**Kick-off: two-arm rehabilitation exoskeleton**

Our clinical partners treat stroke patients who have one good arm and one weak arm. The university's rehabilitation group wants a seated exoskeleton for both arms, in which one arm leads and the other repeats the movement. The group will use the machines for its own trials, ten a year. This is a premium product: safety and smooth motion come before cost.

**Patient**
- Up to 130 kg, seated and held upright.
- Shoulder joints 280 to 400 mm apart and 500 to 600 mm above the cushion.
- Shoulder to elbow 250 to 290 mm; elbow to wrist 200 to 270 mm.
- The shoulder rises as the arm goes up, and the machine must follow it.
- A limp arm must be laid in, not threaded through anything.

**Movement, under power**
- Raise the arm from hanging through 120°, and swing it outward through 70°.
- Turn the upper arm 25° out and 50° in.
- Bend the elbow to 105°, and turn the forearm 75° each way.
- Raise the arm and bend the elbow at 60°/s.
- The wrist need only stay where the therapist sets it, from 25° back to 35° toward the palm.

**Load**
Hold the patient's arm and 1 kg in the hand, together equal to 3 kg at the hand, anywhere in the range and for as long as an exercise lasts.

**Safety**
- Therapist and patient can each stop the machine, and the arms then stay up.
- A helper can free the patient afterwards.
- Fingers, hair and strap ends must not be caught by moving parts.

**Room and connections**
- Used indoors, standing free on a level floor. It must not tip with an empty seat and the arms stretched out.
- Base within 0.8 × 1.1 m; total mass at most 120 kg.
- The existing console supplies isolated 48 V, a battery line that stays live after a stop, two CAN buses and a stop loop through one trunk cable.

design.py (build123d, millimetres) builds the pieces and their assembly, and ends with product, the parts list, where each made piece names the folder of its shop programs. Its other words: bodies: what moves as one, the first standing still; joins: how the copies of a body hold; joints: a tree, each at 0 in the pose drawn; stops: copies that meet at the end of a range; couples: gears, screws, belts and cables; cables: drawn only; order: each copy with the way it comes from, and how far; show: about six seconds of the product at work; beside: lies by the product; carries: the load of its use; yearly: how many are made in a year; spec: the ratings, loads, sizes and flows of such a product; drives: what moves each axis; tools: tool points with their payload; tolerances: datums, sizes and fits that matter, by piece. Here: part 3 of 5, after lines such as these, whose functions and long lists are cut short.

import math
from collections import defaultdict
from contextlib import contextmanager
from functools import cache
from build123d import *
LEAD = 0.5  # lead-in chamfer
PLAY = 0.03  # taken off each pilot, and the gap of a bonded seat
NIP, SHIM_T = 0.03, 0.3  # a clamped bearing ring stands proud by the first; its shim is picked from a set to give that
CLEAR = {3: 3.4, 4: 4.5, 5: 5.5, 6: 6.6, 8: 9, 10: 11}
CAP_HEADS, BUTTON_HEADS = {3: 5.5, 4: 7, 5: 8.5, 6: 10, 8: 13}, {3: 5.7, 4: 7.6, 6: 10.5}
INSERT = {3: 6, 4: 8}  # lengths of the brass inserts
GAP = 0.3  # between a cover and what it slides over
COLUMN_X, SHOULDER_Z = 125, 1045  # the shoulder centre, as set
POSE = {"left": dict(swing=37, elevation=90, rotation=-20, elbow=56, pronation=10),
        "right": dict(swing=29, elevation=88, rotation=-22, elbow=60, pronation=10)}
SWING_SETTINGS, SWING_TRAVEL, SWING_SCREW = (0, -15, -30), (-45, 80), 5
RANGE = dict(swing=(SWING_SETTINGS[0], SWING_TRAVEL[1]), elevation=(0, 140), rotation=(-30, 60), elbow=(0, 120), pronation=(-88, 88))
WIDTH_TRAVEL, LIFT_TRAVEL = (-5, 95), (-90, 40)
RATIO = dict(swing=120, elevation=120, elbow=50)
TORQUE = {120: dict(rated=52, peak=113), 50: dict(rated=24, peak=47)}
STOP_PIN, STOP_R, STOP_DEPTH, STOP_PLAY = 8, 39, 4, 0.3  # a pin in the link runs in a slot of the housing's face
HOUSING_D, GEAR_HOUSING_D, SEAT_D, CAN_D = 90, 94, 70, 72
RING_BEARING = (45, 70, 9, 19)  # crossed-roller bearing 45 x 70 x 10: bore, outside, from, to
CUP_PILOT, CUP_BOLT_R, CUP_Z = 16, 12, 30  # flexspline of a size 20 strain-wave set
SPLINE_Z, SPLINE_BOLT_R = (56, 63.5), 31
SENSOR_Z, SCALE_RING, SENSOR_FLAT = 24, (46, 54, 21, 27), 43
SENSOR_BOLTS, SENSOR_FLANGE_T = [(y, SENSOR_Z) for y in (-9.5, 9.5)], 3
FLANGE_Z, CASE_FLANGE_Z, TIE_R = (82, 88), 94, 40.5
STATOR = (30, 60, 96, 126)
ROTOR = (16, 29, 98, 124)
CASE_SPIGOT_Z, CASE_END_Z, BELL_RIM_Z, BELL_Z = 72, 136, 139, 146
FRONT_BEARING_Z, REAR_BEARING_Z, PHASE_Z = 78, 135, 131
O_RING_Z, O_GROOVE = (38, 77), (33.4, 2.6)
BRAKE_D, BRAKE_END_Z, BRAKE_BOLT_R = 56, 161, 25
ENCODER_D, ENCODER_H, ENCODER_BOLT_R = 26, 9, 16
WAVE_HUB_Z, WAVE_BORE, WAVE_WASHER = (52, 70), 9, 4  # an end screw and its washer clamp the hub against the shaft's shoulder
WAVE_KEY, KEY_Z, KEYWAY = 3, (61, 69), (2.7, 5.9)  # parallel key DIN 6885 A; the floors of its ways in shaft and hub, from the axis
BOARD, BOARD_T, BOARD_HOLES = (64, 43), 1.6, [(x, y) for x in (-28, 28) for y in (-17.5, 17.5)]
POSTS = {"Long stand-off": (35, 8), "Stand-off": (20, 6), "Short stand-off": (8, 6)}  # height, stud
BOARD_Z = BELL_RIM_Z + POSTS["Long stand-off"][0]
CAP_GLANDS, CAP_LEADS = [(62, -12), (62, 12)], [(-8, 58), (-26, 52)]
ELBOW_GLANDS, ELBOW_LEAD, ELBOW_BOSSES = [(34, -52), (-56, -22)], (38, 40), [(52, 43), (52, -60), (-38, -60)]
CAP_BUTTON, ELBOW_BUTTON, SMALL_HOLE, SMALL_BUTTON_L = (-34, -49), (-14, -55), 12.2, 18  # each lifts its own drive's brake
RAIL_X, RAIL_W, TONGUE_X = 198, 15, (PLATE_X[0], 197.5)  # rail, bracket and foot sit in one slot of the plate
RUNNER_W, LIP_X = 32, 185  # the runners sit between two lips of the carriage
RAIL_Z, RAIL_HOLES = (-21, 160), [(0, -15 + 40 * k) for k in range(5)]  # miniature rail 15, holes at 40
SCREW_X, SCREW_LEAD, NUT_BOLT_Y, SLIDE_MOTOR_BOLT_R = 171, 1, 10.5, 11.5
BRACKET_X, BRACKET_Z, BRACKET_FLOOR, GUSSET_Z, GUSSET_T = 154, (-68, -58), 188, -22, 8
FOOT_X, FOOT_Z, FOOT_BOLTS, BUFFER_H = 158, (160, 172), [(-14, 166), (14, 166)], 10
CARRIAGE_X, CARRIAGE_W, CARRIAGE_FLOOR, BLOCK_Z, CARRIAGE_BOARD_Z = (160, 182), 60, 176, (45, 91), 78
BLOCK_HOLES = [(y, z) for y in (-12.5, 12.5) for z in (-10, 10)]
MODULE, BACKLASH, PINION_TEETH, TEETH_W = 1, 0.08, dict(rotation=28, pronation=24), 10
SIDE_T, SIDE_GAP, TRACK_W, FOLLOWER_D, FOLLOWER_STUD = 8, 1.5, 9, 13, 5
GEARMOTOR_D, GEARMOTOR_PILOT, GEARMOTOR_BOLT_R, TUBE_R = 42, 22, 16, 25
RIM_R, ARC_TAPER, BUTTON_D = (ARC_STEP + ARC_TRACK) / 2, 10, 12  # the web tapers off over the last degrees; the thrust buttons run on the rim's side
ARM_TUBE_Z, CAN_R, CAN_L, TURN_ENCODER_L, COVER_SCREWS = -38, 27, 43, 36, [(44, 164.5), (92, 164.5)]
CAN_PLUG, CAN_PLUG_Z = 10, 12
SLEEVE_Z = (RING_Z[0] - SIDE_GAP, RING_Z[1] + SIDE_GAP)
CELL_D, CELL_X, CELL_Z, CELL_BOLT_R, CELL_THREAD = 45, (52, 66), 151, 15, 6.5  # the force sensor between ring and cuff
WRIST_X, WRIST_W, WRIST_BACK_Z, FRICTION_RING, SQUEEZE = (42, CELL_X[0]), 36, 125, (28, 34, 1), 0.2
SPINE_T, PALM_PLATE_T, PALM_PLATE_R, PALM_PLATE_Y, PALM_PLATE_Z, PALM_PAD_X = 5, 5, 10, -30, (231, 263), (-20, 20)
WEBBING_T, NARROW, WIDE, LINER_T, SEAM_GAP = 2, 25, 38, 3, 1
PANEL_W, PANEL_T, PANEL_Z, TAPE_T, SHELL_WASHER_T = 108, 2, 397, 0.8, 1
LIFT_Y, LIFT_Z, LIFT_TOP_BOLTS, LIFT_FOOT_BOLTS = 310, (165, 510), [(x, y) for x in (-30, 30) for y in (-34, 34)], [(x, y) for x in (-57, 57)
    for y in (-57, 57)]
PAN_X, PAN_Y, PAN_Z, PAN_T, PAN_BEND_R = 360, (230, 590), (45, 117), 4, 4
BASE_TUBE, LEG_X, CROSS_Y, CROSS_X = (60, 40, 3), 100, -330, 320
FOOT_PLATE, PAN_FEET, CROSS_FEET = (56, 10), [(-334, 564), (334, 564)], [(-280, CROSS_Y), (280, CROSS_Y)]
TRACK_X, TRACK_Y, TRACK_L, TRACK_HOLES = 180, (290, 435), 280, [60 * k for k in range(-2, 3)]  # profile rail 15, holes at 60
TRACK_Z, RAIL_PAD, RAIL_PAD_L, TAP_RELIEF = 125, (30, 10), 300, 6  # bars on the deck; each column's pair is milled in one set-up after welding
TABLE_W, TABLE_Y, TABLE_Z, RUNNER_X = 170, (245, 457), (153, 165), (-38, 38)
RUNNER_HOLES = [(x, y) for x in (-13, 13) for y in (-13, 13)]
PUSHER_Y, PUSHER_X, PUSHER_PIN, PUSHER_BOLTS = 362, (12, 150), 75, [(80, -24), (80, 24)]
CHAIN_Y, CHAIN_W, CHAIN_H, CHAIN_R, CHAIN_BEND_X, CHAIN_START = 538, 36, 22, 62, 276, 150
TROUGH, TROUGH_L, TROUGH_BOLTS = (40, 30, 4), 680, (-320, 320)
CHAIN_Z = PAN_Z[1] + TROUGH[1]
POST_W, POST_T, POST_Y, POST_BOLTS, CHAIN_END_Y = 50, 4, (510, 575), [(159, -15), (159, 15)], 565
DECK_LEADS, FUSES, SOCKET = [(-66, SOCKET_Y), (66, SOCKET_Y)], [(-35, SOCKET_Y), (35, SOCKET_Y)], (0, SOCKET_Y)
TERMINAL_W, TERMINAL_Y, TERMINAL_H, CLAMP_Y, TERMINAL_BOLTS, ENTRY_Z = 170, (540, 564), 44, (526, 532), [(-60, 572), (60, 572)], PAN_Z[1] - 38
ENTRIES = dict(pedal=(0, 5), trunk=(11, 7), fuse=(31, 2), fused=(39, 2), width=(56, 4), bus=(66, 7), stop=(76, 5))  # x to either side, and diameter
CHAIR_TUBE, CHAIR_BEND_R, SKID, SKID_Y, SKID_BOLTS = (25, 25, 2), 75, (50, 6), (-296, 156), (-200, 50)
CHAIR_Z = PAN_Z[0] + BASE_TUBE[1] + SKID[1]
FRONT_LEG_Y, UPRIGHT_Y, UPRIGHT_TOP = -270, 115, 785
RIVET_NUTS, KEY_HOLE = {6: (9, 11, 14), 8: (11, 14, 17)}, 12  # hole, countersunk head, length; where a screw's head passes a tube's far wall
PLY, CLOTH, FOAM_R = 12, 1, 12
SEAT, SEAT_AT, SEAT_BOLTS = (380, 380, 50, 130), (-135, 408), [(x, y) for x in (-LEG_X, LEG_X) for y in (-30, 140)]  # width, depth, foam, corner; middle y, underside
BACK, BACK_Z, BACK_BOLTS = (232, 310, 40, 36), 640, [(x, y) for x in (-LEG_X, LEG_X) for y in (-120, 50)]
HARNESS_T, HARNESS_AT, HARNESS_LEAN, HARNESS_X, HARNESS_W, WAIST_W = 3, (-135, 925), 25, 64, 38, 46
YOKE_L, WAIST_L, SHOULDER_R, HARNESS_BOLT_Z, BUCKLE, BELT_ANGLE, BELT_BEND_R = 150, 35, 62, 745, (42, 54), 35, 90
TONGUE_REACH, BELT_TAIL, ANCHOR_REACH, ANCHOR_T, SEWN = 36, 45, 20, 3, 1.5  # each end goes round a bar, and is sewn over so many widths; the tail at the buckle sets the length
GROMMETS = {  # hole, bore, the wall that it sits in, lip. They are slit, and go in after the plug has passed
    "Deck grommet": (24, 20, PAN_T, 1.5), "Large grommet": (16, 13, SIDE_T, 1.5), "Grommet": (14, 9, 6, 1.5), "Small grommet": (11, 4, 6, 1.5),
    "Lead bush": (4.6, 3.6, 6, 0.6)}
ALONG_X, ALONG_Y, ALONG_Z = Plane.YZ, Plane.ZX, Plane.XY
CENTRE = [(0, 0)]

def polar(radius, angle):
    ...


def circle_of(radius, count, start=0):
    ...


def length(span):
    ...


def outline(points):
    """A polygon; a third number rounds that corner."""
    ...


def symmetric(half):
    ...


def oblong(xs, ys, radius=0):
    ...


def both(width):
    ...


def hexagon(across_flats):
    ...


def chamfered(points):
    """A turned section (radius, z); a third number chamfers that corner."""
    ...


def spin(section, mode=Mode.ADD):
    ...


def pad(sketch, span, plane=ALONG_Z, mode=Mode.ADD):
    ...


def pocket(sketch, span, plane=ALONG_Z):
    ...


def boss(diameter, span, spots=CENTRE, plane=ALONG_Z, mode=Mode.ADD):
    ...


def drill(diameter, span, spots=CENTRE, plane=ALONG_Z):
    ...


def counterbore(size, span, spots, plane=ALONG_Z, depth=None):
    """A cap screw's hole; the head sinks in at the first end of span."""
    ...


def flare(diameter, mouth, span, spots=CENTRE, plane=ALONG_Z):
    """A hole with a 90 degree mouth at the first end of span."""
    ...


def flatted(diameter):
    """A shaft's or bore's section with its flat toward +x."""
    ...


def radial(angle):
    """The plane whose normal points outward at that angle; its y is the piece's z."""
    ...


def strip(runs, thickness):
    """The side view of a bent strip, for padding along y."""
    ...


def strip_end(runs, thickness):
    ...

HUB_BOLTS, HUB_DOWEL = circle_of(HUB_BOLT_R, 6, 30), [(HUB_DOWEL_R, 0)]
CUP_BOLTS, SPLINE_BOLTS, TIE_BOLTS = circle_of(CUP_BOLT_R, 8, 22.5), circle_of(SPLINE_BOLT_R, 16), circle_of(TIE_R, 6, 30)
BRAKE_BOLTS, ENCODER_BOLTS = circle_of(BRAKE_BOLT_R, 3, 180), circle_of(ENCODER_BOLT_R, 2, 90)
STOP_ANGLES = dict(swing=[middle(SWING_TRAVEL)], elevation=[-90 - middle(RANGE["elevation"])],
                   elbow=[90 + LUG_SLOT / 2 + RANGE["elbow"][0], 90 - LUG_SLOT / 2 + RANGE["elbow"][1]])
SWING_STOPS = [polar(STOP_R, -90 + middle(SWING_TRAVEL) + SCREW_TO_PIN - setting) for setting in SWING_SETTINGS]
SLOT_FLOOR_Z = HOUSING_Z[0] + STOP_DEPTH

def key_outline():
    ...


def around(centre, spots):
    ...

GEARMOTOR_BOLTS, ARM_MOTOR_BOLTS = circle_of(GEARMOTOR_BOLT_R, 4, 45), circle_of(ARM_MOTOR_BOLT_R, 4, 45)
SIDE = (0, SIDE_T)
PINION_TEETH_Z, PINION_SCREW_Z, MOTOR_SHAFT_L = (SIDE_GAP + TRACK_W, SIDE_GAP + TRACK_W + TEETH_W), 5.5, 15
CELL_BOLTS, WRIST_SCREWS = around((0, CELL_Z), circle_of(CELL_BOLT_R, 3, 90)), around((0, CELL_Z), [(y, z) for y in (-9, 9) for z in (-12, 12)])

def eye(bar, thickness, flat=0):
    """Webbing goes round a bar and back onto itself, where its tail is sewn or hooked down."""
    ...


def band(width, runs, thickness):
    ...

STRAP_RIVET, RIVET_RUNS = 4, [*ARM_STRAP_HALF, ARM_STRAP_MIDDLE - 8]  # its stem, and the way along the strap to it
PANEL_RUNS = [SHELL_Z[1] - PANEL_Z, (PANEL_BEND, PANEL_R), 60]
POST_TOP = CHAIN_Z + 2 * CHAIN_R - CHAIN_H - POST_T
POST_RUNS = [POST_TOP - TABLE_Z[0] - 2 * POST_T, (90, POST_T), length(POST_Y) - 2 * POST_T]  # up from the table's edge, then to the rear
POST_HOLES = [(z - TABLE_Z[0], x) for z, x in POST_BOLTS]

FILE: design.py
def make_chain_post():
    with BuildPart() as part:
        pad(strip(POST_RUNS, POST_T), both(POST_W), ALONG_Y)
        drill(CLEAR[5], (0, POST_T), POST_HOLES)
        drill(4, (POST_TOP - TABLE_Z[0] - POST_T, POST_TOP - TABLE_Z[0]), [(0, CHAIN_END_Y - POST_Y[0])], ALONG_X)
    return part.part


# ======== Base
def mirrored_spots(spots):
    return [(side * x, y) for side in (-1, 1) for x, y in spots]


PAN_RUNS = [length(PAN_Z) - PAN_T - PAN_BEND_R, (90, PAN_BEND_R), length(PAN_Y) - 2 * (PAN_T + PAN_BEND_R), (90, PAN_BEND_R),
            length(PAN_Z) - PAN_T - PAN_BEND_R]
TRACKS, RAIL_PAD_HOLES = mirrored_spots([(TRACK_X, y) for y in TRACK_Y]), [(x, 0) for x in TRACK_HOLES]
PAN_TAPS = mirrored_spots(around((0, PUSHER_Y), PUSHER_BOLTS)) + [(x, CHAIN_Y) for x in TROUGH_BOLTS] + TERMINAL_BOLTS
PAN_OPENINGS = [(GROMMETS["Deck grommet"][0], DECK_LEADS), (25.5, [SOCKET]), (SMALL_HOLE, FUSES),
                *((TAP_RELIEF, around(track, RAIL_PAD_HOLES)) for track in TRACKS)]


def make_base_pan():
    deck = (PAN_Z[1] - PAN_T, PAN_Z[1])
    with BuildPart() as part:
        pad(outline([(PAN_Y[0], PAN_Z[0]), (PAN_Y[0], PAN_Z[1], PAN_T + PAN_BEND_R), (PAN_Y[1], PAN_Z[1], PAN_T + PAN_BEND_R), (PAN_Y[1], PAN_Z[0])]),
            both(2 * PAN_X), ALONG_X)
        pocket(pan_inside(0), both(2 * PAN_X), ALONG_X)
        drill(4, deck, PAN_TAPS)
        for diameter, spots in PAN_OPENINGS:
            drill(diameter, deck, spots)
    return part.part


def pan_inside(gap):
    front, rear, top = PAN_Y[0] + PAN_T + gap, PAN_Y[1] - PAN_T - gap, PAN_Z[1] - PAN_T - gap
    return outline([(front, PAN_Z[0]), (front, top, PAN_BEND_R), (rear, top, PAN_BEND_R), (rear, PAN_Z[0])])


RAIL_PAD_Z = (PAN_Z[1], PAN_Z[1] + RAIL_PAD[1])


def make_rail_pad():
    """A seat for the track, and an edge to lay it against."""
    with BuildPart() as part:
        pad(oblong(both(RAIL_PAD_L), both(RAIL_PAD[0])), RAIL_PAD_Z)
        pocket(oblong(both(RAIL_PAD_L), (-RAIL_PAD[0] / 2, RAIL_W / 2)), (TRACK_Z, RAIL_PAD_Z[1]))
        drill(4, RAIL_PAD_Z, RAIL_PAD_HOLES)
    return part.part


RIB_WINDOW = ((455, 535), (60, 100), 15)


def make_pan_rib():
    with BuildPart() as part:
        pad(pan_inside(0), (0, PAN_T), ALONG_X)
        pocket(oblong(*RIB_WINDOW), (0, PAN_T), ALONG_X)
    return part.part


def make_pan_end():
    with BuildPart() as part:
        pad(pan_inside(0), (0, PAN_T), ALONG_X)
    return part.part


def box_tube(size, span, plane):
    width, height, wall = size
    pad(oblong(both(width), both(height), wall + 1), span, plane)
    pocket(oblong(both(width - 2 * wall), both(height - 2 * wall), 1), span, plane)


LEG_Y = (CROSS_Y + BASE_TUBE[0] / 2, PAN_Y[0])


def make_base_leg():
    with BuildPart() as part:
        box_tube((BASE_TUBE[1], BASE_TUBE[0], BASE_TUBE[2]), LEG_Y, ALONG_Y)
        flare(*RIVET_NUTS[8][:2], (BASE_TUBE[1] / 2, 0), [(0, y) for y in SKID_BOLTS])
    return part.part


def make_cross_tube():
    with BuildPart() as part:
        box_tube(BASE_TUBE, both(2 * CROSS_X), ALONG_X)
        drill(12, (-BASE_TUBE[1] / 2, 0), [(x, 0) for x, _ in CROSS_FEET])
    return part.part


def make_foot_plate():
    with BuildPart() as part:
        pad(oblong(both(FOOT_PLATE[0]), both(FOOT_PLATE[0]), 4), (-FOOT_PLATE[1], 0))
        drill(10, (-FOOT_PLATE[1], 0))
    return part.part


CHAIN_FOOT_X = CHAIN_START + 12

def make_chain_trough():
    with BuildPart() as part:
        box_tube(TROUGH, both(TROUGH_L), ALONG_X)
        drill(CLEAR[4], both(TROUGH[1]), [(x, 0) for x in TROUGH_BOLTS])
        drill(9, (0, TROUGH[1] / 2), [(x, 0) for x in TROUGH_BOLTS])
        drill(4, (0, TROUGH[1] / 2), mirrored_spots([(CHAIN_FOOT_X, 0)]))
    return part.part


# ======== Seat and harness
RAIL_TOP = SEAT_AT[1]
SEAT_RAIL_RUNS = [RAIL_TOP - CHAIR_Z - CHAIR_BEND_R - CHAIR_TUBE[0] / 2, (90, CHAIR_BEND_R - CHAIR_TUBE[0] / 2), UPRIGHT_Y - FRONT_LEG_Y - CHAIR_BEND_R]
SEAT_RAIL_HOLES = sorted({SEAT_AT[0] + y for _, y in SEAT_BOLTS})
UPRIGHT_HOLES = sorted({BACK_Z + y for _, y in BACK_BOLTS})


def make_skid():
    with BuildPart() as part:
        pad(oblong(both(SKID[0]), SKID_Y, 6), (0, SKID[1]))
        drill(CLEAR[8], (0, SKID[1]), [(0, y) for y in SKID_BOLTS])
    return part.part


def make_seat_rail():
    size, _, wall = CHAIR_TUBE
    level = RAIL_TOP - size / 2
    with BuildPart() as part:
        with BuildLine():
            FilletPolyline((0, FRONT_LEG_Y, CHAIR_Z), (0, FRONT_LEG_Y, level), (0, UPRIGHT_Y, level), radius=CHAIR_BEND_R)
        with BuildSketch(Plane((0, FRONT_LEG_Y, CHAIR_Z))):
            RectangleRounded(size, size, wall + 1)
            RectangleRounded(size - 2 * wall, size - 2 * wall, 1, mode=Mode.SUBTRACT)
        sweep()
        drill(CLEAR[6], (level, RAIL_TOP), [(0, y) for y in SEAT_RAIL_HOLES])
        drill(KEY_HOLE, (RAIL_TOP - size, level), [(0, y) for y in SEAT_RAIL_HOLES])
    return part.part


# The harness lies along x up the chest, and bends toward +z, round the patient.
HARNESS = Plane((0, *HARNESS_AT), x_dir=(0, *polar(1, 90 - HARNESS_LEAN)), z_dir=(0, *polar(1, -HARNESS_LEAN))).location
WAIST_RUNS = [WAIST_L, (HARNESS_LEAN, 60)]
APRON = Rot(0, 0, 180) * strip_end(WAIST_RUNS, HARNESS_T)  # the upright part below the waist; x points down
APRON_OUTLINE = [(0, WAIST_W / 2, 0), (6, WAIST_W / 2 + 1, 0), (BUCKLE[0] - 6, BUCKLE[1] + 26, 16), (BUCKLE[0] + 26, BUCKLE[1] + 2, 16), (28, 0, 20)]
YOKE_OUTLINE = [(0, WAIST_W / 2, 0), (40, WAIST_W / 2, 60), (105, HARNESS_X + HARNESS_W / 2, 70), (YOKE_L, HARNESS_X + HARNESS_W / 2, 0),
                (YOKE_L, HARNESS_X - HARNESS_W / 2, 0), (100, HARNESS_X - HARNESS_W / 2, 44)]


def shoulder_runs():
    """Over the shoulder, down until the strap lies on the back of the backrest, and on to its anchor."""
    over, last = (180 - HARNESS_LEAN - 24, SHOULDER_R), (24, 20)
    miss = UPRIGHT_Y + HARNESS_T - (HARNESS * Pos(YOKE_L, 0) * strip_end([over, last], HARNESS_T)).position.Y
    runs = [over, miss / polar(1, last[0])[1], last]
    return [*runs, (HARNESS * Pos(YOKE_L, 0) * strip_end(runs, HARNESS_T)).position.Z - HARNESS_BOLT_Z - ANCHOR_REACH]


SHOULDER_RUNS = [*shoulder_runs(), *eye(2 * HARNESS_T, HARNESS_T), SEWN * HARNESS_W]


def buckle_place():
    """On the harness's front; x runs along the belt, and z looks away from the patient."""
    buckle = (HARNESS * APRON * Pos(*BUCKLE)).position
    return Plane((abs(buckle.X), buckle.Y, buckle.Z), x_dir=(polar(1, BELT_ANGLE)[1], 0, -polar(1, BELT_ANGLE)[0]), z_dir=(0, -1, 0)).location


def belt_runs(start):
    """From the buckle's bar round the patient's side, to the anchor on the back of the upright."""
    runs = [62 - TONGUE_REACH, (90, BELT_BEND_R), UPRIGHT_Y + CHAIR_TUBE[0] - start.position.Y - WEBBING_T - BELT_BEND_R - 10, (90, 10)]
    return [*runs, ((start * strip_end(runs, WEBBING_T)).position.X - LEG_X) / polar(1, BELT_ANGLE)[1] - ANCHOR_REACH]


def anchor_place(strap_end, thickness):
    return strap_end * Pos(ANCHOR_REACH, 0, thickness) * Rot(180, 0, 0)


BUCKLE_AT, BELT_EYE = buckle_place(), eye(2 * WEBBING_T, WEBBING_T)
BELT_START = BUCKLE_AT * Pos(TONGUE_REACH, 0, WEBBING_T) * Rot(180, 0, 0)
BELT_RUNS = [BELT_TAIL, *BELT_EYE[::-1], *belt_runs(BELT_START), *BELT_EYE, SEWN * NARROW]
BELT = BELT_START * strip_end([BELT_TAIL, *BELT_EYE[::-1]], WEBBING_T).inverse()
BELT_ANCHOR = anchor_place(BELT_START * strip_end(belt_runs(BELT_START), WEBBING_T), WEBBING_T)
HARNESS_ANCHOR = anchor_place(HARNESS * Pos(YOKE_L, HARNESS_X) * strip_end(shoulder_runs(), HARNESS_T), HARNESS_T)
BELT_BOLT_Z = BELT_ANCHOR.position.Z


def make_upright():
    size = CHAIR_TUBE[0]
    with BuildPart() as part:
        box_tube(CHAIR_TUBE, (CHAIR_Z, UPRIGHT_TOP), ALONG_Z)
        drill(CLEAR[6], (-size / 2, 0), [(z, 0) for z in UPRIGHT_HOLES], ALONG_Y)
        drill(KEY_HOLE, (0, size / 2), [(z, 0) for z in UPRIGHT_HOLES], ALONG_Y)
        flare(*RIVET_NUTS[6][:2], (size / 2, 0), [(BELT_BOLT_Z, 0)], ALONG_Y)
    return part.part


def pad_plan(size, grow=0.0):
    return oblong(both(size[0] + 2 * grow), both(size[1] + 2 * grow), size[3] + grow)


def pad_board(size, spots):
    with BuildPart() as part:
        pad(pad_plan(size), (0, PLY))
        drill(7.5, (0, PLY), spots)
    return part.part


def cushion(size, grow=0.0, bottom=PLY):
    with BuildPart() as part:
        pad(pad_plan(size, grow), (bottom, PLY + size[2] + grow))
        fillet(part.faces().sort_by(Axis.Z)[-1].edges(), FOAM_R + grow)
    return part.part


def upholstery(size):
    with BuildPart() as part:
        add(cushion(size, CLOTH, 0))
        add(cushion(size, 0, 0), mode=Mode.SUBTRACT)
    return part.part


HARNESS_BOLTS = mirrored_spots([(HARNESS_X, HARNESS_BOLT_Z - BACK_Z)])


def make_seat_board():
    return pad_board(SEAT, SEAT_BOLTS)


def make_back_board():
    return pad_board(BACK, BACK_BOLTS + HARNESS_BOLTS)


def make_seat_foam():
    return cushion(SEAT)


def make_back_foam():
    return cushion(BACK)


def make_seat_cover():
    return upholstery(SEAT)


def make_back_cover():
    return upholstery(BACK)


def make_harness():
    with BuildPart() as part:
        pad(symmetric(YOKE_OUTLINE), (0, HARNESS_T))
        pad(strip(WAIST_RUNS, HARNESS_T), both(WAIST_W), Plane(Rot(0, 0, 180) * ALONG_Y.location))
        pad(symmetric(APRON_OUTLINE), (0, HARNESS_T), Plane(APRON))
        for side in (-1, 1):
            pad(strip(SHOULDER_RUNS, HARNESS_T), both(HARNESS_W), Plane(Pos(YOKE_L, side * HARNESS_X) * ALONG_Y.location))
    return part.part


def make_belt():
    return band(NARROW, BELT_RUNS, WEBBING_T)


# ======== Bought parts, to their catalogue sizes
def turned(section):
    with BuildPart() as part:
        spin(chamfered(section))
    return part.part


def ring(bore, outside, low, high):
    return turned([(bore / 2, low), (outside / 2, low), (outside / 2, high), (bore / 2, high)])


KEYS = {3: 2.5, 4: 3, 5: 4, 6: 5, 8: 6}


def screw(size, shank, head, key, top, socket):
    with BuildPart() as part:
        spin(chamfered([(0, -shank), (size / 2, -shank, 0.12 * size), *head, (0, top)]))
        pocket(hexagon(key), (top - socket, top))
    return part.part


def make_cap_screw(size, shank):
    radius = CAP_HEADS[size] / 2
    return screw(size, shank, [(size / 2, 0), (radius, 0), (radius, size, 0.08 * size)], KEYS[size], size, 0.55 * size)


def make_button_screw(size, shank):
    radius, top = BUTTON_HEADS[size] / 2, 0.55 * size
    return screw(size, shank, [(size / 2, 0), (radius, 0), (radius, 0.15 * top), (0.85 * radius, 0.5 * top), (0.48 * radius, top)], 0.63 * size, top, 0.6 * top)


def make_countersunk_screw(size, shank):
    return screw(size, shank, [(size / 2, -0.62 * size), (1.12 * size, 0)], 0.63 * size, 0, 0.44 * size)


def make_set_screw(size, shank):
    return screw(size, shank, [(size / 2, 0)], size / 2, 0, 2)


def make_nut(size, across_flats, height):
    with BuildPart() as part:
        pad(hexagon(across_flats), (0, height))
        drill(size, (0, height))
    return part.part


def make_insert(size):
    """Melted into its hole."""
    return ring(size, size + 1, -INSERT[size], 0)


BEARINGS = {"6001": (12, 28, 8), "6000": (10, 26, 8), "608": (8, 22, 7), "626": (6, 19, 6)}


def make_bearing_ring(number, inner):
    """Sealed, clearance C3."""
    bore, outside, width = BEARINGS[number]
    between = bore + 0.32 * (outside - bore)
    edge, face = (bore / 2, between / 2) if inner else (outside / 2, between / 2 + 0.3)
    return turned([(edge, 0, 0.3), (face, 0), (face, width), (edge, width, 0.3)])


def make_roller_bearing_ring(inner):
    bore, outside, low, high = RING_BEARING
    mid, radius = (low + high) / 2, (bore + outside) / 4 + (-0.02 if inner else 0.02)
    edge = bore / 2 if inner else outside / 2
    return turned([(edge, low, 0.3), (radius, low), (radius, mid - 2), (radius + 2, mid), (radius, mid + 2), (radius, high), (edge, high, 0.3)])


def make_dowel(diameter, long=None):
    long = long or 2 * diameter
    return turned([(0, 0), (diameter / 2, 0, 0.4), (diameter / 2, long, 0.4), (0, long)])


LARGE_WASHERS = {4: (4.3, 12, 1), 6: (6.4, 18, 1.6)}  # ISO 7093


def make_large_washer(size):
    bore, outside, thickness = LARGE_WASHERS[size]
    return ring(bore, outside, 0, thickness)


def make_rivet_nut(size):
    """Its head lies flush with z = 0."""
    hole, head, long = RIVET_NUTS[size]
    return turned([(size / 2, -long), (hole / 2, -long, LEAD), (hole / 2, (hole - head) / 2), (head / 2, 0), (size / 2, 0)])


SHIMS = {"Inner shim": (45.1, 55, RING_BEARING[2] - SHIM_T, RING_BEARING[2]), "Outer shim": (62, 69.8, RING_BEARING[3], RING_BEARING[3] + SHIM_T)}


def make_shim(name):
    return ring(*SHIMS[name])


def make_friction_ring():
    return ring(*FRICTION_RING[:2], 0, FRICTION_RING[2])


def make_rubber_washer():
    return ring(4.2, 9, 0, SHELL_WASHER_T)


def make_panel_tape():
    with BuildPart() as part:
        pad(oblong((10, PANEL_RUNS[0] - 10), both(PANEL_W - 20)), (PANEL_T, PANEL_T + TAPE_T))
    return part.part


def make_encoder_ring():
    return ring(*SCALE_RING)


def make_rotor():
    return ring(*ROTOR)


def make_shaft_seal():
    low, high = CASE_SPIGOT_Z + LEAD, CASE_SPIGOT_Z + LEAD + 5
    return turned([(11.1, low), (11.1, high), (7.5, high), (6, high - 3), (6, low + 1), (7, low + 1), (8.5, high - 1.2), (9.8, high - 1.2), (9.8, low)])


def make_o_ring():
    with BuildPart() as part:
        Torus(34, 1)
    return part.part


def make_flexspline():
    with BuildPart() as part:
        spin([(CUP_PILOT / 2, CUP_Z), (16.5, CUP_Z), (16.5, CUP_Z + 2.5), (25.4, CUP_Z + 2.5), (25.4, SPLINE_Z[1]), (24.6, SPLINE_Z[1]), (24.6, CUP_Z + 3.3),
              (16.5, CUP_Z + 3.3), (16.5, CUP_BOSS_Z), (CUP_PILOT / 2, CUP_BOSS_Z)])
        drill(CLEAR[5], (CUP_Z, CUP_BOSS_Z), CUP_BOLTS)
    return part.part


CUP_BOSS_Z = CUP_Z + 5.4


def make_circular_spline():
    with BuildPart() as part:
        add(ring(51, SEAT_D - PLAY, *SPLINE_Z))
        drill(CLEAR[3], SPLINE_Z, SPLINE_BOLTS)
    return part.part


def make_wave_generator():
    with BuildPart() as part:
        boss(49, (SPLINE_Z[0] + 0.3, SPLINE_Z[1]))
        boss(21, WAVE_HUB_Z)
        drill(WAVE_BORE, WAVE_HUB_Z)
        pocket(oblong((0, KEYWAY[1]), both(WAVE_KEY)), WAVE_HUB_Z)
    return part.part


def make_parallel_key():
    with BuildPart() as part:
        pad(key_outline(), (KEYWAY[0], KEYWAY[0] + WAVE_KEY), ALONG_X)
    return part.part


def make_read_head():
    """Its flange lies on z = 0, and its x points toward the motor."""
    with BuildPart() as part:
        boss(8 - PLAY, (SCALE_RING[1] / 2 + 0.5 - SENSOR_FLAT, 0))
        pad(oblong(both(18), both(26), 2), (0, SENSOR_FLANGE_T))
        pad(oblong(both(18), both(12), 2), (0, 13))
        boss(8, (9, 17), [(0, 8)], ALONG_X)
        drill(CLEAR[3], (0, SENSOR_FLANGE_T), [(0, y) for y, _ in SENSOR_BOLTS])
    return part.part


def make_force_sensor():
    with BuildPart() as part:
        boss(CELL_D, CELL_X, [(0, CELL_Z)], ALONG_X)
        drill(4, (CELL_X[0], CELL_X[0] + CELL_THREAD), WRIST_SCREWS, ALONG_X)
        drill(4, (CELL_X[1], CELL_X[1] - CELL_THREAD), CELL_BOLTS, ALONG_X)
    return part.part


def make_stator():
    bore, outside, low, high = STATOR
    return turned([(bore / 2, low + 3), (bore / 2 + 2, low + 3), (bore / 2 + 2, low - 3, 1), (27, low - 3, 1), (27, low), ((outside - 0.05) / 2, low),
                   ((outside - 0.05) / 2, high - 4), (27, high - 4), (27, high, 1),
                   (bore / 2 + 2, high, 1), (bore / 2 + 2, high - 3), (bore / 2, high - 3)])


def make_brake():
    with BuildPart() as part:
        spin([(8, BELL_Z), (BRAKE_D / 2, BELL_Z), (BRAKE_D / 2, BRAKE_END_Z), (8, BRAKE_END_Z), (8, BELL_Z + 5), (21, BELL_Z + 5), (21, BELL_Z + 2),
              (8, BELL_Z + 2)])
        drill(CLEAR[3], (BELL_Z, BRAKE_END_Z), BRAKE_BOLTS)
        drill(3, (BRAKE_END_Z, BRAKE_END_Z - 8), ENCODER_BOLTS)
    return part.part


def make_brake_disc():
    with BuildPart() as part:
        boss(41, (BELL_Z + 2.2, BELL_Z + 4.8))
        boss(14, (BELL_Z + 2.2, BELL_Z + 12))
        pocket(flatted(8), (BELL_Z, BRAKE_END_Z))
    return part.part


def make_encoder():
    with BuildPart() as part:
        boss(ENCODER_D, (0, ENCODER_H))
        pad(oblong(both(8), both(2 * ENCODER_BOLT_R + 8), 3), (0, 2))
        drill(13, (0, ENCODER_H - 1))
        drill(6.2, (2, ENCODER_H), ENCODER_BOLTS)
        drill(CLEAR[3], (0, 2), ENCODER_BOLTS)
    return part.part


def make_encoder_magnet():
    return turned([(3 + PLAY / 2, 1.5), (6.3, 1.5), (6.3, 7.8), (0, 7.8), (0, 7), (3 + PLAY / 2, 7)])


def make_turn_encoder_hub():
    with BuildPart() as part:
        spin(chamfered([(0, 1.5), (6.3, 1.5), (6.3, 7.8), (0, 7.8)]))
        pocket(flatted(6 + PLAY), (1.5, 7.2))
    return part.part


def make_stand_off(name):
    height, stud = POSTS[name]
    with BuildPart() as part:
        pad(hexagon(5.5), (0, height))
        boss(3, (-stud, 0))
        drill(3, (height, height - 6))
    return part.part


def make_gland():
    with BuildPart() as part:
        spin(chamfered([(4.6, -8), (8, -8), (8, 0), (7.6, 0), (7.6, 5.5), (10.6, 5.5), (10.6, 19), (7.6, 25), (4.6, 25)]))
        pad(hexagon(19), (0, 3.5))
        drill(9.2, (0, 3.5))
    return part.part


def make_grommet(name):
    """Its lip lies on z = 0."""
    hole, bore, wall, lip = GROMMETS[name]
    return turned([(bore / 2, -wall), (hole / 2 + 0.2, -wall, LEAD), (hole / 2 + 0.2, 0), (hole / 2 + lip, 0), (hole / 2 + lip, 1.5, LEAD),
                   (bore / 2, 1.5, LEAD)])


def make_cable_clip():
    with BuildPart() as part:
        pad(oblong(both(12), (-5, 14)), (0, 1.5))
        boss(13, both(12), [(14, 6.5)], ALONG_X)
        drill(10, both(12), [(14, 6.5)], ALONG_X)
        drill(CLEAR[4], (0, 1.5))
    return part.part


def rail_section(width, height, grow=0.0):
    half, waist = width / 2 + grow, height - 3.5
    return outline([(-half, 0), (half, 0), (half, waist - 1.5), (half - 1.5, waist), (half, waist + 1.5), (half, height + grow), (-half, height + grow),
                    (-half, waist + 1.5), (1.5 - half, waist), (-half, waist - 1.5)])


def rail(height, span, holes, size):
    """A profile rail 15 along x, standing on z = 0."""
    with BuildPart() as part:
        pad(rail_section(15, height), span, ALONG_X)
        counterbore(size, (height, 0), [(x, 0) for x in holes], depth=size + 1.4)
    return part.part


def runner(rail_height, size, low, holes, thread):
    long, wide, high = size
    with BuildPart() as part:
        pad(oblong(both(wide), (low, high), 1), both(long), ALONG_X)
        pocket(rail_section(15, rail_height, 0.02), both(long), ALONG_X)
        drill(thread, (high, high - thread - 1.5), holes)
    return part.part


def make_arm_rail():
    return rail(10, RAIL_Z, [z for _, z in RAIL_HOLES], 3)


def make_arm_runner():
    return runner(10, (42, RUNNER_W, RAIL_X - CARRIAGE_X[1]), 4, [(z, y) for y, z in BLOCK_HOLES], 3)


def make_track():
    return rail(15, both(TRACK_L), TRACK_HOLES, 4)


def make_track_runner():
    return runner(15, (61, 34, TABLE_Z[0] - TRACK_Z), 4.3, RUNNER_HOLES, 4)


def make_slide_motor():
    with BuildPart() as part:
        spin(chamfered([(0, -34), (13, -34, 1), (13, -18), (16, -18, 1), (16, 0), (8 - PLAY, 0), (8 - PLAY, 2), (2.02, 2), (2.02, -10), (0, -10)]))
        drill(3, (0, -5), circle_of(SLIDE_MOTOR_BOLT_R, 3))
    return part.part


def make_slide_motor_shaft():
    return turned([(0, -10), (2, -10), (2, 19, 0.3), (0, 19)])


COUPLING_Z, COUPLING_HUB = (BRACKET_Z[0] + 10.5, BRACKET_Z[0] + 34.5), 8
COUPLING_SCREWS = {COUPLING_Z[0] + 4: 2, COUPLING_Z[1] - 4: 2.5}  # z, and the shaft's radius there


def make_coupling():
    low, high = COUPLING_Z
    folds = [((5, 6.5)[k % 2], low + COUPLING_HUB + k) for k in range(round(high - low - 2 * COUPLING_HUB) + 1)]
    with BuildPart() as part:
        spin(chamfered([(2, low), (7, low, LEAD), (7, low + COUPLING_HUB), *folds, (7, high - COUPLING_HUB), (7, high, LEAD), (2.5, high),
                        (2.5, high - COUPLING_HUB), (4, high - COUPLING_HUB), (4, low + COUPLING_HUB), (2, low + COUPLING_HUB)]))
        drill(3, (0, 7), [(0, z) for z in COUPLING_SCREWS], radial(180))
    return part.part


def make_ball_screw():
    """8 x 1, with machined ends."""
    top, foot = COUPLING_Z[1], FOOT_Z[0]
    return turned([(0, top - 9), (2.5, top - 9, 0.3), (2.5, top), (4, top), (4, foot), (3, foot), (3, foot + 14, LEAD), (0, foot + 14)])


def make_ball_nut():
    with BuildPart() as part:
        boss(27, (-4, 0))
        pad(oblong(both(18), both(30)), (-4, 0), mode=Mode.INTERSECT)
        boss(14 - PLAY, (0, 12))
        drill(8.05, (-4, 12))
        drill(CLEAR[3], (-4, 0), [(0, -NUT_BOLT_Y), (0, NUT_BOLT_Y)])
    return part.part


def make_buffer():
    return turned([(6, -BUFFER_H), (12.5, -BUFFER_H, 1), (12.5, 0), (6, 0)])


def make_follower():
    """Its shoulder is z = 0; it is set from outside, by the socket in its stud."""
    stud, roller = FOLLOWER_STUD / 2, FOLLOWER_D / 2
    with BuildPart() as part:
        spin(chamfered([(0, -13), (stud, -13, 0.4), (stud, 0), (4.8, 0), (4.8, 1), (roller, 1, 0.3), (roller, 10, 0.3), (0, 10)]))
        pocket(hexagon(3), (7, 10))
        pocket(hexagon(2.5), (-13, -10.5))
    return part.part


def make_thrust_button():
    """The ring keeps it in its hole."""
    return turned([(0, -5), (2.54, -5, LEAD), (2.54, 0), (BUTTON_D / 2, 0), (BUTTON_D / 2, SIDE_GAP - 0.1, 0.3), (0, SIDE_GAP - 0.1)])


def make_can_plug():
    """Its soft stem is squeezed in the hole."""
    stem = CAN_PLUG / 2 + SQUEEZE
    with BuildPart() as part:
        spin([(0, -4), (stem, -4, LEAD), (stem, 0), (7, 0), (7, 6, 5), (0, 6)])
    return part.part


def make_gearmotor(diameter, long, spigot, bolts):
    with BuildPart() as part:
        radius, pilot = diameter / 2, (spigot - PLAY) / 2
        spin(chamfered([(0, -long), (radius - 1, -long, 1), (radius - 1, -0.55 * long), (radius, -0.55 * long), (radius, 0, LEAD), (pilot, 0), (pilot, 3, LEAD),
                        (4.02, 3), (4.02, -10), (0, -10)]))
        drill(3, (0, -6), bolts)
    return part.part


def make_gearmotor_shaft():
    with BuildPart() as part:
        boss(8 - PLAY, (-10, SIDE_T + MOTOR_SHAFT_L - 1))
        pocket(oblong((3.2, 5), both(8)), (SIDE_T + 1, SIDE_T + MOTOR_SHAFT_L))
    return part.part


def make_turn_encoder():
    with BuildPart() as part:
        pilot = (GEARMOTOR_PILOT - PLAY) / 2
        spin(chamfered([(6.5, -1), (pilot, -1), (pilot, 0), (GEARMOTOR_D / 2, 0, LEAD), (GEARMOTOR_D / 2, TURN_ENCODER_L, 1), (0, TURN_ENCODER_L), (0, 8),
                        (6.5, 8)]))
        drill(3, (0, 6), GEARMOTOR_BOLTS)
        drill(4, (TURN_ENCODER_L, TURN_ENCODER_L - 9))
    return part.part


def make_knob(shank, neck):
    with BuildPart() as part:
        spin(chamfered([(0, -shank), (3, -shank, 0.6), (3, 0), (neck / 2, 0), (neck / 2, 4), (11, 4, 0.5), (11, 13, 2), (0, 13)]))
        drill(4, (4, 13), circle_of(12, 10))
    return part.part


LIFT_FOOT_T, LIFT_SLEEVE_Z = 8, LIFT_Z[1] + LIFT_TRAVEL[0] - 10


def make_lift_sleeve():
    with BuildPart() as part:
        pad(oblong(both(130), both(130), 6), (LIFT_Z[0], LIFT_Z[0] + LIFT_FOOT_T))
        pad(oblong(both(100), both(100), 12), (LIFT_Z[0], LIFT_SLEEVE_Z))
        pocket(oblong(both(92), both(92), 9), (LIFT_Z[0] + 10, LIFT_Z[0] + 150))
        pocket(oblong(both(86.1), both(86.1), 6), (LIFT_Z[0] + 150, LIFT_SLEEVE_Z))
        drill(CLEAR[6], (LIFT_Z[0], LIFT_Z[0] + LIFT_FOOT_T), LIFT_FOOT_BOLTS)
    return part.part


def make_lift_ram():
    low = LIFT_Z[0] + 10 - LIFT_TRAVEL[0]
    with BuildPart() as part:
        pad(oblong(both(86), both(86), 6), (low, LIFT_Z[1]))
        pad(oblong(both(91.9), both(91.9), 9), (low, low + 140 - length(LIFT_TRAVEL)))
        drill(6, (LIFT_Z[1], LIFT_Z[1] - 14), LIFT_TOP_BOLTS)
    return part.part


PUSHER_AXIS, PUSHER_EYE, EYE_THREAD = [(0, 12)], COLUMN_X + PUSHER_PIN, (TABLE_Z[0] - PAN_Z[1], 22)


def make_width_actuator():
    with BuildPart() as part:
        pad(oblong(both(36), (0, 24), 2), PUSHER_X, ALONG_X)
        pad(oblong((70, 90), both(60), 3), (0, 3))
        drill(16, (PUSHER_X[0] + 6, PUSHER_X[1] - 8), PUSHER_AXIS, ALONG_X)
        drill(12.05, (PUSHER_X[1] - 8, PUSHER_X[1]), PUSHER_AXIS, ALONG_X)
        drill(CLEAR[4], (0, 3), PUSHER_BOLTS)
    return part.part


def make_width_rod():
    start = PUSHER_X[0] + 6 - WIDTH_TRAVEL[0]
    with BuildPart() as part:
        boss(15.95, (start, PUSHER_X[1] - 8 - WIDTH_TRAVEL[1]), PUSHER_AXIS, ALONG_X)
        boss(12, (start, PUSHER_EYE), PUSHER_AXIS, ALONG_X)
        boss(16, (4, EYE_THREAD[0]), [(PUSHER_EYE, 0)])
        drill(4, EYE_THREAD, [(PUSHER_EYE, 0)])
    return part.part


def make_cable_chain():
    runs = lambda inset: [CHAIN_BEND_X - CHAIN_START, (180, CHAIN_R - CHAIN_H + inset), CHAIN_BEND_X - COLUMN_X + POST_W / 2]
    with BuildPart() as part:
        pad(Pos(CHAIN_Z, CHAIN_START) * strip(runs(0), CHAIN_H), both(CHAIN_W), ALONG_Y)
        pocket(Pos(CHAIN_Z + 3, CHAIN_START) * strip(runs(3), CHAIN_H - 6), both(CHAIN_W - 6), ALONG_Y)
        centre, reach = Pos(CHAIN_BEND_X, 0, CHAIN_Z + CHAIN_R), CHAIN_R - CHAIN_H / 2
        links = [centre * Pos(-13 - 26 * k, 0, side * reach) for side, count in ((-1, 4), (1, 5))
                 for k in range(count)] + [centre * Rot(0, angle, 0) * Pos(0, 0, reach) for angle in range(15, 180, 30)]
        with Locations(*links):
            Box(14, CHAIN_W - 6, CHAIN_H + 4, mode=Mode.SUBTRACT)
        drill(CLEAR[4], (CHAIN_Z, CHAIN_Z + 3), [(CHAIN_FOOT_X, 0)])
        drill(9, (CHAIN_Z + 3, CHAIN_Z + CHAIN_H), [(CHAIN_FOOT_X, 0)])
    return part.part


def make_cable_chain_end():
    """The moving end."""
    with BuildPart() as part:
        xs, half = both(30), CHAIN_W / 2 + 0.05
        pad(oblong(xs, (-half - 2, half + 2)), (POST_TOP, POST_TOP + POST_T + CHAIN_H))
        pad(oblong(xs, (0, POST_Y[1] - CHAIN_Y - 3), 3), (POST_TOP, POST_TOP + POST_T))
        pocket(oblong(xs, (-half, half)), (POST_TOP + POST_T, POST_TOP + POST_T + CHAIN_H))
        drill(CLEAR[4], (POST_TOP, POST_TOP + POST_T), [(0, CHAIN_END_Y - CHAIN_Y)])
    return part.part


def make_levelling_foot():
    return turned([(0, 0), (25, 0, 1), (25, 8), (8, 15), (5, 15), (5, PAN_Z[0] + 8, 1), (0, PAN_Z[0] + 8)])


def make_tube_plug(size):
    """Its ribs grip the tube."""
    width, height, wall = size
    with BuildPart() as part:
        pad(oblong(both(width), both(height), wall + 1), (0, 3))
        pad(oblong(both(width - 2 * wall), both(height - 2 * wall), 1), (-8, 0))
    return part.part


def make_trunk_socket():
    return turned([(0, -16), (12.5, -16), (12.5, 0), (17, 0), (17, 3), (13, 3), (13, 22), (10, 22), (10, 8), (0, 8)])


FUSE_HOLDER_L = 28


def make_fuse_holder():
    return turned([(0, -FUSE_HOLDER_L), (6, -FUSE_HOLDER_L), (6, 0), (7.5, 0), (7.5, 2), (6, 2), (6, 11, 1), (0, 11)])


def make_terminal_block():
    """It hangs under the deck."""
    top = PAN_Z[1] - PAN_T
    with BuildPart() as part:
        pad(oblong(both(TERMINAL_W), (CLAMP_Y[0], TERMINAL_BOLTS[0][1] + 6)), (top - 2, top))
        for span in (CLAMP_Y, TERMINAL_Y):
            pad(oblong(both(TERMINAL_W), span), (top - TERMINAL_H, top))
        for x, diameter in ENTRIES.values():
            drill(diameter, CLAMP_Y, [(ENTRY_Z, at) for at in sorted({-x, x})], ALONG_Y)
        drill(CLEAR[4], (top - 2, top), TERMINAL_BOLTS)
    return part.part


def make_stop_button():
    return turned([(0, -40), (11, -40), (11, 0), (15, 0), (15, 8), (9, 8), (9, 18), (20, 20), (20, 28, 4), (0, 31)])


def make_release_button():
    return turned([(0, -36), (11, -36), (11, 0), (15, 0), (15, 9, 1), (12, 9), (12, 6), (0, 6)])


def make_arm_release_button():
    return turned([(0, -SMALL_BUTTON_L), (6, -SMALL_BUTTON_L), (6, 0), (7, 0), (7, 3, LEAD), (5, 3), (5, 2), (0, 2)])


def make_foot_switch():
    with BuildPart() as part:
        pad(outline([(-50, 0), (50, 0), (50, 32, 6), (-50, 18, 6)]), both(80), ALONG_X)
    return part.part


def make_tee_nut():
    """Its four prongs are."""
    return turned([(3, -9), (3.75, -9), (3.75, 0), (9.5, 0), (9.5, 1), (3, 1)])


def make_strap_rivet():
    """Its cap lies under z = 0."""
    return turned([(0, -1.6), (3.5, -1.4), (4.5, -0.6), (4.5, 0), (STRAP_RIVET / 2, 0), (STRAP_RIVET / 2, WEBBING_T), (0, WEBBING_T)])


def make_buckle():
    """The socket, which is sewn to the harness."""
    with BuildPart() as part:
        spin(chamfered([(0, 0), (18, 0), (18, 11, 3), (10, 11), (10, 10), (9, 10), (9, 12, 1), (0, 12)]))
        pocket(oblong((-4, 20), both(20)), (WEBBING_T, 3 * WEBBING_T))
    return part.part


def webbing_bar(x, width, thickness):
    """A bar between two cheeks; the webbing comes in under it, on z = 0."""
    boss(2 * thickness, both(width + 4), [(2 * thickness, x)], ALONG_Y)
    for side in (-1, 1):
        pad(oblong((thickness / 2, 3.5 * thickness), (x - 12, x + 12), 1), sorted((side * (width / 2 + 0.5), side * (width / 2 + 3.5))), ALONG_Y)


def make_buckle_tongue():
    """With the bar of the belt's adjuster."""
    with BuildPart() as part:
        pad(symmetric([(-4, 10, 0), (19, 10, 0), (24, NARROW / 2 + 3.5, 0), (TONGUE_REACH - 6, NARROW / 2 + 3.5, 0)]), (WEBBING_T, 3 * WEBBING_T))
        webbing_bar(TONGUE_REACH, NARROW, WEBBING_T)
    return part.part


def make_anchor(width, thickness):
    with BuildPart() as part:
        pad(symmetric([(2 * thickness + 1 - ANCHOR_REACH, width / 2 + 3.5, 0), (-6, width / 2 + 3.5, 0), (10, 8, 4)]), (0, ANCHOR_T))
        webbing_bar(-ANCHOR_REACH, width, thickness)
        drill(CLEAR[6], (0, ANCHOR_T))
    return part.part


# ======== Placing the copies
# The right side takes the left side's pieces: most are symmetric about their xz plane, these are turned over or round.
def turned_over(span):
    return Pos(0, 0, sum(span)) * Rot(180, 0, 0)


TURNED = {
    "Cap flange": turned_over(FLANGE_Z), "Elbow flange": turned_over(FLANGE_Z), "Rear ring plate": turned_over(SIDE), "Front ring plate": turned_over(SIDE),
    "Ring guard": turned_over((0, length(SLEEVE_Z))), "Ring shroud": turned_over((0, length(SLEEVE_Z))), "Palm plate": turned_over(PALM_PLATE_Z),
    **dict.fromkeys(("Column table", "Head floor", "Head cheek", "Column top", "Front shell", "Rear shell", "Skid", "Seat rail", "Upright", "Cable clip",
                     "Cable chain end", "Skirt"), Rot(0, 0, 180)),
}
HANDED = ("Elbow cover", "Arm shell", "Forearm lid", "Forearm box", "Wrist block", "Hand splint")
SCREWS = {"Cap screw": "ISO4762", "Button screw": "ISO7380", "Countersunk screw": "ISO10642", "Set screw": "ISO4026"}
UP, DOWN, OUT, IN = (0, 0, 1), (0, 0, -1), (1, 0, 0), (-1, 0, 0)
places, bodies, joins, order = defaultdict(list), defaultdict(list), [], [[]]
joints, couples, drives, stops, cables, tools, boards, abutments = [], [], [], [], [], [], {}, {}

class Site:
    """Coordinates on one body of one side, in which copies are placed."""

    def __init__(self, side, body, frame=Location()):
        self.side, self.body, self.frame, self.hand = side, body, frame, -1 if side == "right" else 1

    def at(self, place=Location(), body=None):
        return Site(self.side, f"{self.side} {body}" if body else self.body, self.frame * (place.location if isinstance(place, Plane) else place))

    def point(self, x=0, y=0, z=0):
        x, y, z = (self.frame * Pos(x, y, z)).position
        return [round(v, 4) for v in (self.hand * x, y, z)]

    def way(self, way):
        x, y, z = (self.frame * Pos(way)).position - self.frame.position
        return [round(v, 6) for v in (self.hand * x, y, z)]

    def copy(self, piece, place=Location()):
        here = self.at(place)
        piece += f" {self.side}" * (piece in HANDED)
        frame = here.frame
        if self.hand < 0:
            plane, mirrored = Plane(frame), lambda v: Vector(-v.X, v.Y, v.Z)
            frame = Plane(mirrored(plane.origin), mirrored(plane.x_dir), mirrored(plane.z_dir)).location * TURNED.get(piece, Location())
        places[piece].append(frame)
        bodies[self.body].append(name := f"{piece}-{len(places[piece])}")
        return name

    def route(self, *rows):
        """Points of a cable: x, y, z and its heading there."""
        return [[self.body, self.point(x, y, z), self.way(Vector(heading).normalized())] for x, y, z, heading in rows]

    def own(self, *rows):
        """The same, in the coordinates of a piece that isn't mirrored."""
        return self.route(*[(x, y * self.hand, z, (heading[0], heading[1] * self.hand, heading[2])) for x, y, z, heading in rows])

    def step(self, names, way=None, travel=0, **more):
        order[-1].append({"put": names, **({"from": self.way(way), "travel": travel} if way else {}), **more})

    def fit(self, piece, way=None, travel=0, place=Location(), to=None, by="press", **more):
        """Puts one copy in, and joins it to another."""
        self.step([name := self.copy(piece, place)], way, travel, **more)
        joins.extend([name, other, by] for other in ([to] if isinstance(to, str) else to or []))
        return name

    def fit_all(self, piece, spots, z, travel, plane=ALONG_Z, side=1, to=None, by="press"):
        """Copies that stand on a face at z and come in square to it."""
        face = self.at(plane)
        names = [face.copy(piece, Pos(x, y, z) * Rot(180 * (side < 0), 0, 0)) for x, y in spots]
        face.step(names, (0, 0, side), travel)
        joins.extend([name, to, by] for name in names if to)
        return names

    def screws(self, size, shank, spots, z, plane=ALONG_Z, side=1, kind="Cap screw", sunk=0):
        """Screws in metal, set screws and follower nuts go in with medium thread-locker."""
        return self.fit_all(f"{kind} M{size}x{shank}", spots, z, shank + sunk + 2, plane, side)

    def unit(self, fixed, moving, other, way, travel, place=Location()):
        """The two parts of a bought unit; the second lies on another body."""
        self.step(names := [self.copy(fixed, place), other.copy(moving, place)], way, travel)
        return names

    @contextmanager
    def group(self, name, way=None, travel=0, **more):
        order.append([])
        yield
        name, steps = f"{self.side} {name}".strip(), order.pop()
        order[-1].append({"group": name, "steps": steps})
        self.step([f"@{name}"], way, travel, **more)

    def joint(self, name, kind, parent, axis, span=None, **more):
        """Between the parent's body and this one, through this origin."""
        way = [v * (self.hand if kind == "hinge" else 1) for v in self.way(axis)]
        joints.append({"name": (name := f"{self.side} {name}"), "type": kind, "on": parent.body, "moves": self.body, "at": self.point(), "axis": way,
                       **({"range": list(span)} if span else {}), **more})
        return name

    def driven(self, name, parent, axis):
        return self.joint(name, "hinge", parent, axis, [end - POSE[self.side][name] for end in RANGE[name]])


def fit_board(site, post, z, spots=BOARD_HOLES, screwed=True):
    height, stud = POSTS[post]
    if post != "Long stand-off":  # those already hold the end bell
        site.fit_all(post, spots, z, stud + 2)
    site.fit("Driver board", UP, 10, Pos(0, 0, z + height))
    if screwed:
        site.screws(3, 6, spots, z + height + BOARD_T)
    return site.at(Pos(0, 0, z + height))


def fit_encoder(site, shaft_site, shaft):
    _, magnet = site.unit("Encoder", "Encoder magnet", shaft_site, UP, 12)
    joins.append([magnet, shaft, "glue"])
    site.screws(3, 8, ENCODER_BOLTS, 2, sunk=8)


def reducer_part(name, part):
    return f"Elbow {part.lower()}" if name == "elbow" else part


def gear_unit(name, case, out, housing):
    abutments[f"{case.side} {name}"] = ends = [case.fit(housing)] * 2
    if name == "swing":
        ends[0], = case.screws(SWING_SCREW, 10, SWING_STOPS[:1], SLOT_FLOOR_Z, side=-1, sunk=STOP_DEPTH)
    case.unit("Roller bearing outer ring", "Roller bearing inner ring", out, UP, 40)
    case.fit("Outer shim", UP, 30)
    out.fit("Inner shim", DOWN, 10)
    hub = out.fit("Hub", DOWN, 25)
    out.fit("Dowel", DOWN, 8, Pos(*HUB_DOWEL[0], -4), hub)
    flange = out.fit("Cup flange", UP, 35)
    out.fit("Encoder ring", UP, 28, to=flange, by="glue")
    with case.group(f"gear housing {len(places['Cup flange'])}", UP, 30):
        case.fit("Gear housing")
        case.fit("O-ring", DOWN, 24, Pos(0, 0, O_RING_Z[0]))
    cup = out.fit(reducer_part(name, "Flexspline"), UP, 58)
    out.screws(5, 25, CUP_BOLTS, CUP_BOSS_Z, sunk=48)
    case.fit(reducer_part(name, "Circular spline"), UP, 30)
    case.screws(3, 12, SPLINE_BOLTS, SPLINE_Z[1], sunk=20)
    case.fit("Read head", IN, 22, Plane((-SENSOR_FLAT, 0, SENSOR_Z), x_dir=UP, z_dir=IN))
    case.screws(3, 8, SENSOR_BOLTS, SENSOR_FLAT + SENSOR_FLANGE_T, radial(180), sunk=10)
    return cup


def motor_unit(name, case, rotor):
    can = case.fit("Motor case")
    case.fit("O-ring", DOWN, 10, Pos(0, 0, O_RING_Z[1]))
    outer, inner = case.unit("Bearing 6001 outer ring", "Bearing 6001 inner ring", rotor, UP, 62, Pos(0, 0, FRONT_BEARING_Z))
    stator = case.fit("Stator", UP, 46, to=can, by="glue")
    with case.group(f"rotor {len(places['Stator'])}", UP, 90):
        shaft = rotor.fit("Rotor shaft", to=inner)
        magnets = rotor.fit("Rotor", UP, 75, to=shaft, by="glue")
    case.fit("Shaft seal", DOWN, 30, to=can)
    rear, rear_inner = case.unit("Bearing 6000 outer ring", "Bearing 6000 inner ring", rotor, UP, 38, Pos(0, 0, REAR_BEARING_Z))
    case.fit_all("Lead bush", [(0, PHASE_Z)], CAN_D / 2, 10, radial(0), to=can)
    case.fit("End bell", UP, 40, to=rear, by="glue")
    joins.extend([[outer, can, "glue"], [rear_inner, shaft, "press"]])
    case.fit_all("Long stand-off", BOARD_HOLES, BELL_RIM_Z, 42)
    rotor.fit("Parallel key", OUT, 40)
    wave = rotor.fit(reducer_part(name, "Wave generator"), DOWN, 22)
    rotor.fit_all(f"Large washer M{WAVE_WASHER}", CENTRE, WAVE_HUB_Z[0], 5, side=-1)
    rotor.screws(WAVE_WASHER, 8, CENTRE, WAVE_HUB_Z[0] - LARGE_WASHERS[WAVE_WASHER][2], side=-1)
    case.unit("Brake", "Brake disc", rotor, UP, 36)
    case.screws(3, 20, BRAKE_BOLTS, BRAKE_END_Z, sunk=16)
    fit_encoder(case.at(Pos(0, 0, BRAKE_END_Z)), rotor.at(Pos(0, 0, BRAKE_END_Z)), shaft)
    return wave, stator, magnets


FLANGE_FITTINGS = {"Cap flange": ("Grommet", CAP_LEADS, CAP_BUTTON), "Elbow flange": ("Small grommet", [ELBOW_LEAD], ELBOW_BUTTON)}


def drive(name, case, out, sense, housing, flange, turn=0, stacked=False):
    """A whole drive. case and out: the drive's coordinates on the two links; sense: 1 if the joint turns about the drive's +z."""
    rotor = case.at(body=f"{name} rotor")
    with case.group(f"{name} gear unit"):
        cup = gear_unit(name, case, out, housing)
    face = case.at(Rot(0, 0, turn))
    plate = face.fit(flange, UP, 10)
    if flange in FLANGE_FITTINGS:
        grommet, leads, button = FLANGE_FITTINGS[flange]
        face.fit_all(grommet, leads, FLANGE_Z[0], 10, side=-1, to=plate)
        face.fit_all("Arm release button", [button], FLANGE_Z[0], 100, side=-1)
        face.fit_all("Lock nut M12", [button], FLANGE_Z[1], 20)
    motor = case.at(Rot(0, 0, 180 * (sense * case.hand < 0)))  # so that the bus sockets look toward the glands
    with case.group(f"{name} motor", UP, 45):
        wave, stator, magnets = motor_unit(name, motor, rotor)
    case.screws(4, 60, TIE_BOLTS, CASE_FLANGE_Z, sunk=30)
    boards[f"{case.side} {name}"] = fit_board(motor, "Long stand-off", BELL_RIM_Z, screwed=not stacked)
    if stacked:
        boards[f"{case.side} slide"] = fit_board(motor, "Stand-off", BOARD_Z + BOARD_T)
    joint = out.driven(name, case, (0, 0, sense))
    couples.append({"follows": rotor.joint(f"{name} rotor", "hinge", case, (0, 0, sense)), "drive": joint, "ratio": -RATIO[name],
                    "between": [wave, cup], "unit": True})
    drives.append({"joint": joint, "by": [stator, magnets], **TORQUE[RATIO[name]], "speed": 70, "brake": True})


def hard_stops(site, name, pairs):
    """The copies that meet at the two ends of a driven joint's range."""
    stops.extend({"joint": f"{site.side} {name}", "at": end - POSE[site.side][name], "between": list(pair)} for end, pair in zip(RANGE[name], pairs))


def fit_stop_pins(out, name, link):
    """out: the drive's coordinates on the link."""
    tip = SLOT_FLOOR_Z - GAP
    pins = out.fit_all("Stop pin", [polar(STOP_R, angle) for angle in STOP_ANGLES[name]], tip - 2 * STOP_PIN, 14, to=link)
    hard_stops(out, name, zip((pins[0], pins[-1]), abutments[f"{out.side} {name}"]))


def fit_cover(site, cover, spots):
    with site.group(cover.lower(), UP, 125):
        site.fit_all("Insert M4", spots, FLANGE_Z[1], 14, side=-1, to=site.fit(cover))
    site.screws(4, 12, spots, FLANGE_Z[0], side=-1, sunk=80)


def ring_guide(site, plate, rollers, buttons, z, side):
    """The followers' nuts are locked last, once the ring is in and the play is taken up."""
    names = site.fit_all("Follower", rollers, z, 15, side=side)
    site.fit_all("Nut M5", rollers, z - side * SIDE_T, 8, side=-side)
    site.fit_all("Thrust button", buttons, z, 8, side=side, to=plate)
    return names


def fit_gearmotor(site, shaft, motor, bolts):
    """site: on the pinion's axis, at the face that the motor is screwed to."""
    parts = site.unit(motor, f"{motor} shaft", shaft, DOWN, 28)
    site.screws(3, 12, bolts, SIDE_T, sunk=12)
    return list(parts)


def fit_pinion(site, shaft, piece, span, way, travel):
    """Its bearing is pressed on at the bench, and slides in the front plate."""
    with site.group(piece.lower(), way, travel):
        pinion = shaft.fit(piece, place=Pos(0, 0, SIDE_T))
        _, inner = site.unit("Bearing 608 outer ring", "Bearing 608 inner ring", shaft, UP, 18, Pos(0, 0, SIDE_T + span))
    joins.append([inner, pinion, "press"])
    return pinion


def lock_pinion(shaft):
    shaft.screws(5, 5, [(0, SIDE_T + PINION_SCREW_Z)], 3.2 + 5, radial(0), kind="Set screw", sunk=2)


def gear_drive(name, carriage, shaft, ring_site, parts, ring, teeth, rating):
    joint = ring_site.driven(name, carriage, UP)
    couples.append({"follows": shaft.joint(f"{name} pinion", "hinge", carriage, UP), "drive": joint, "ratio": -teeth / PINION_TEETH[name],
                    "between": [parts[2], ring]})
    drives.append({"joint": joint, "by": list(parts[:2]), **rating})


def mesh_turn(name, teeth, angle, screw):
    """How the pinion stands, its set screw about toward the last angle, when the ring's first tooth lies at that angle from the line of centres."""
    return Rot(0, 0, (180 - angle * teeth) / PINION_TEETH[name] % (360 / PINION_TEETH[name]) + screw)


def wrapped(centre, radius, angle, z, thickness=WEBBING_T):
    """Where a strap or liner starts that runs anticlockwise round that centre."""
    x, y = polar(1, angle)
    return Plane((centre + (radius + thickness) * x, (radius + thickness) * y, z), x_dir=(-y, x, 0), z_dir=(-x, -y, 0))
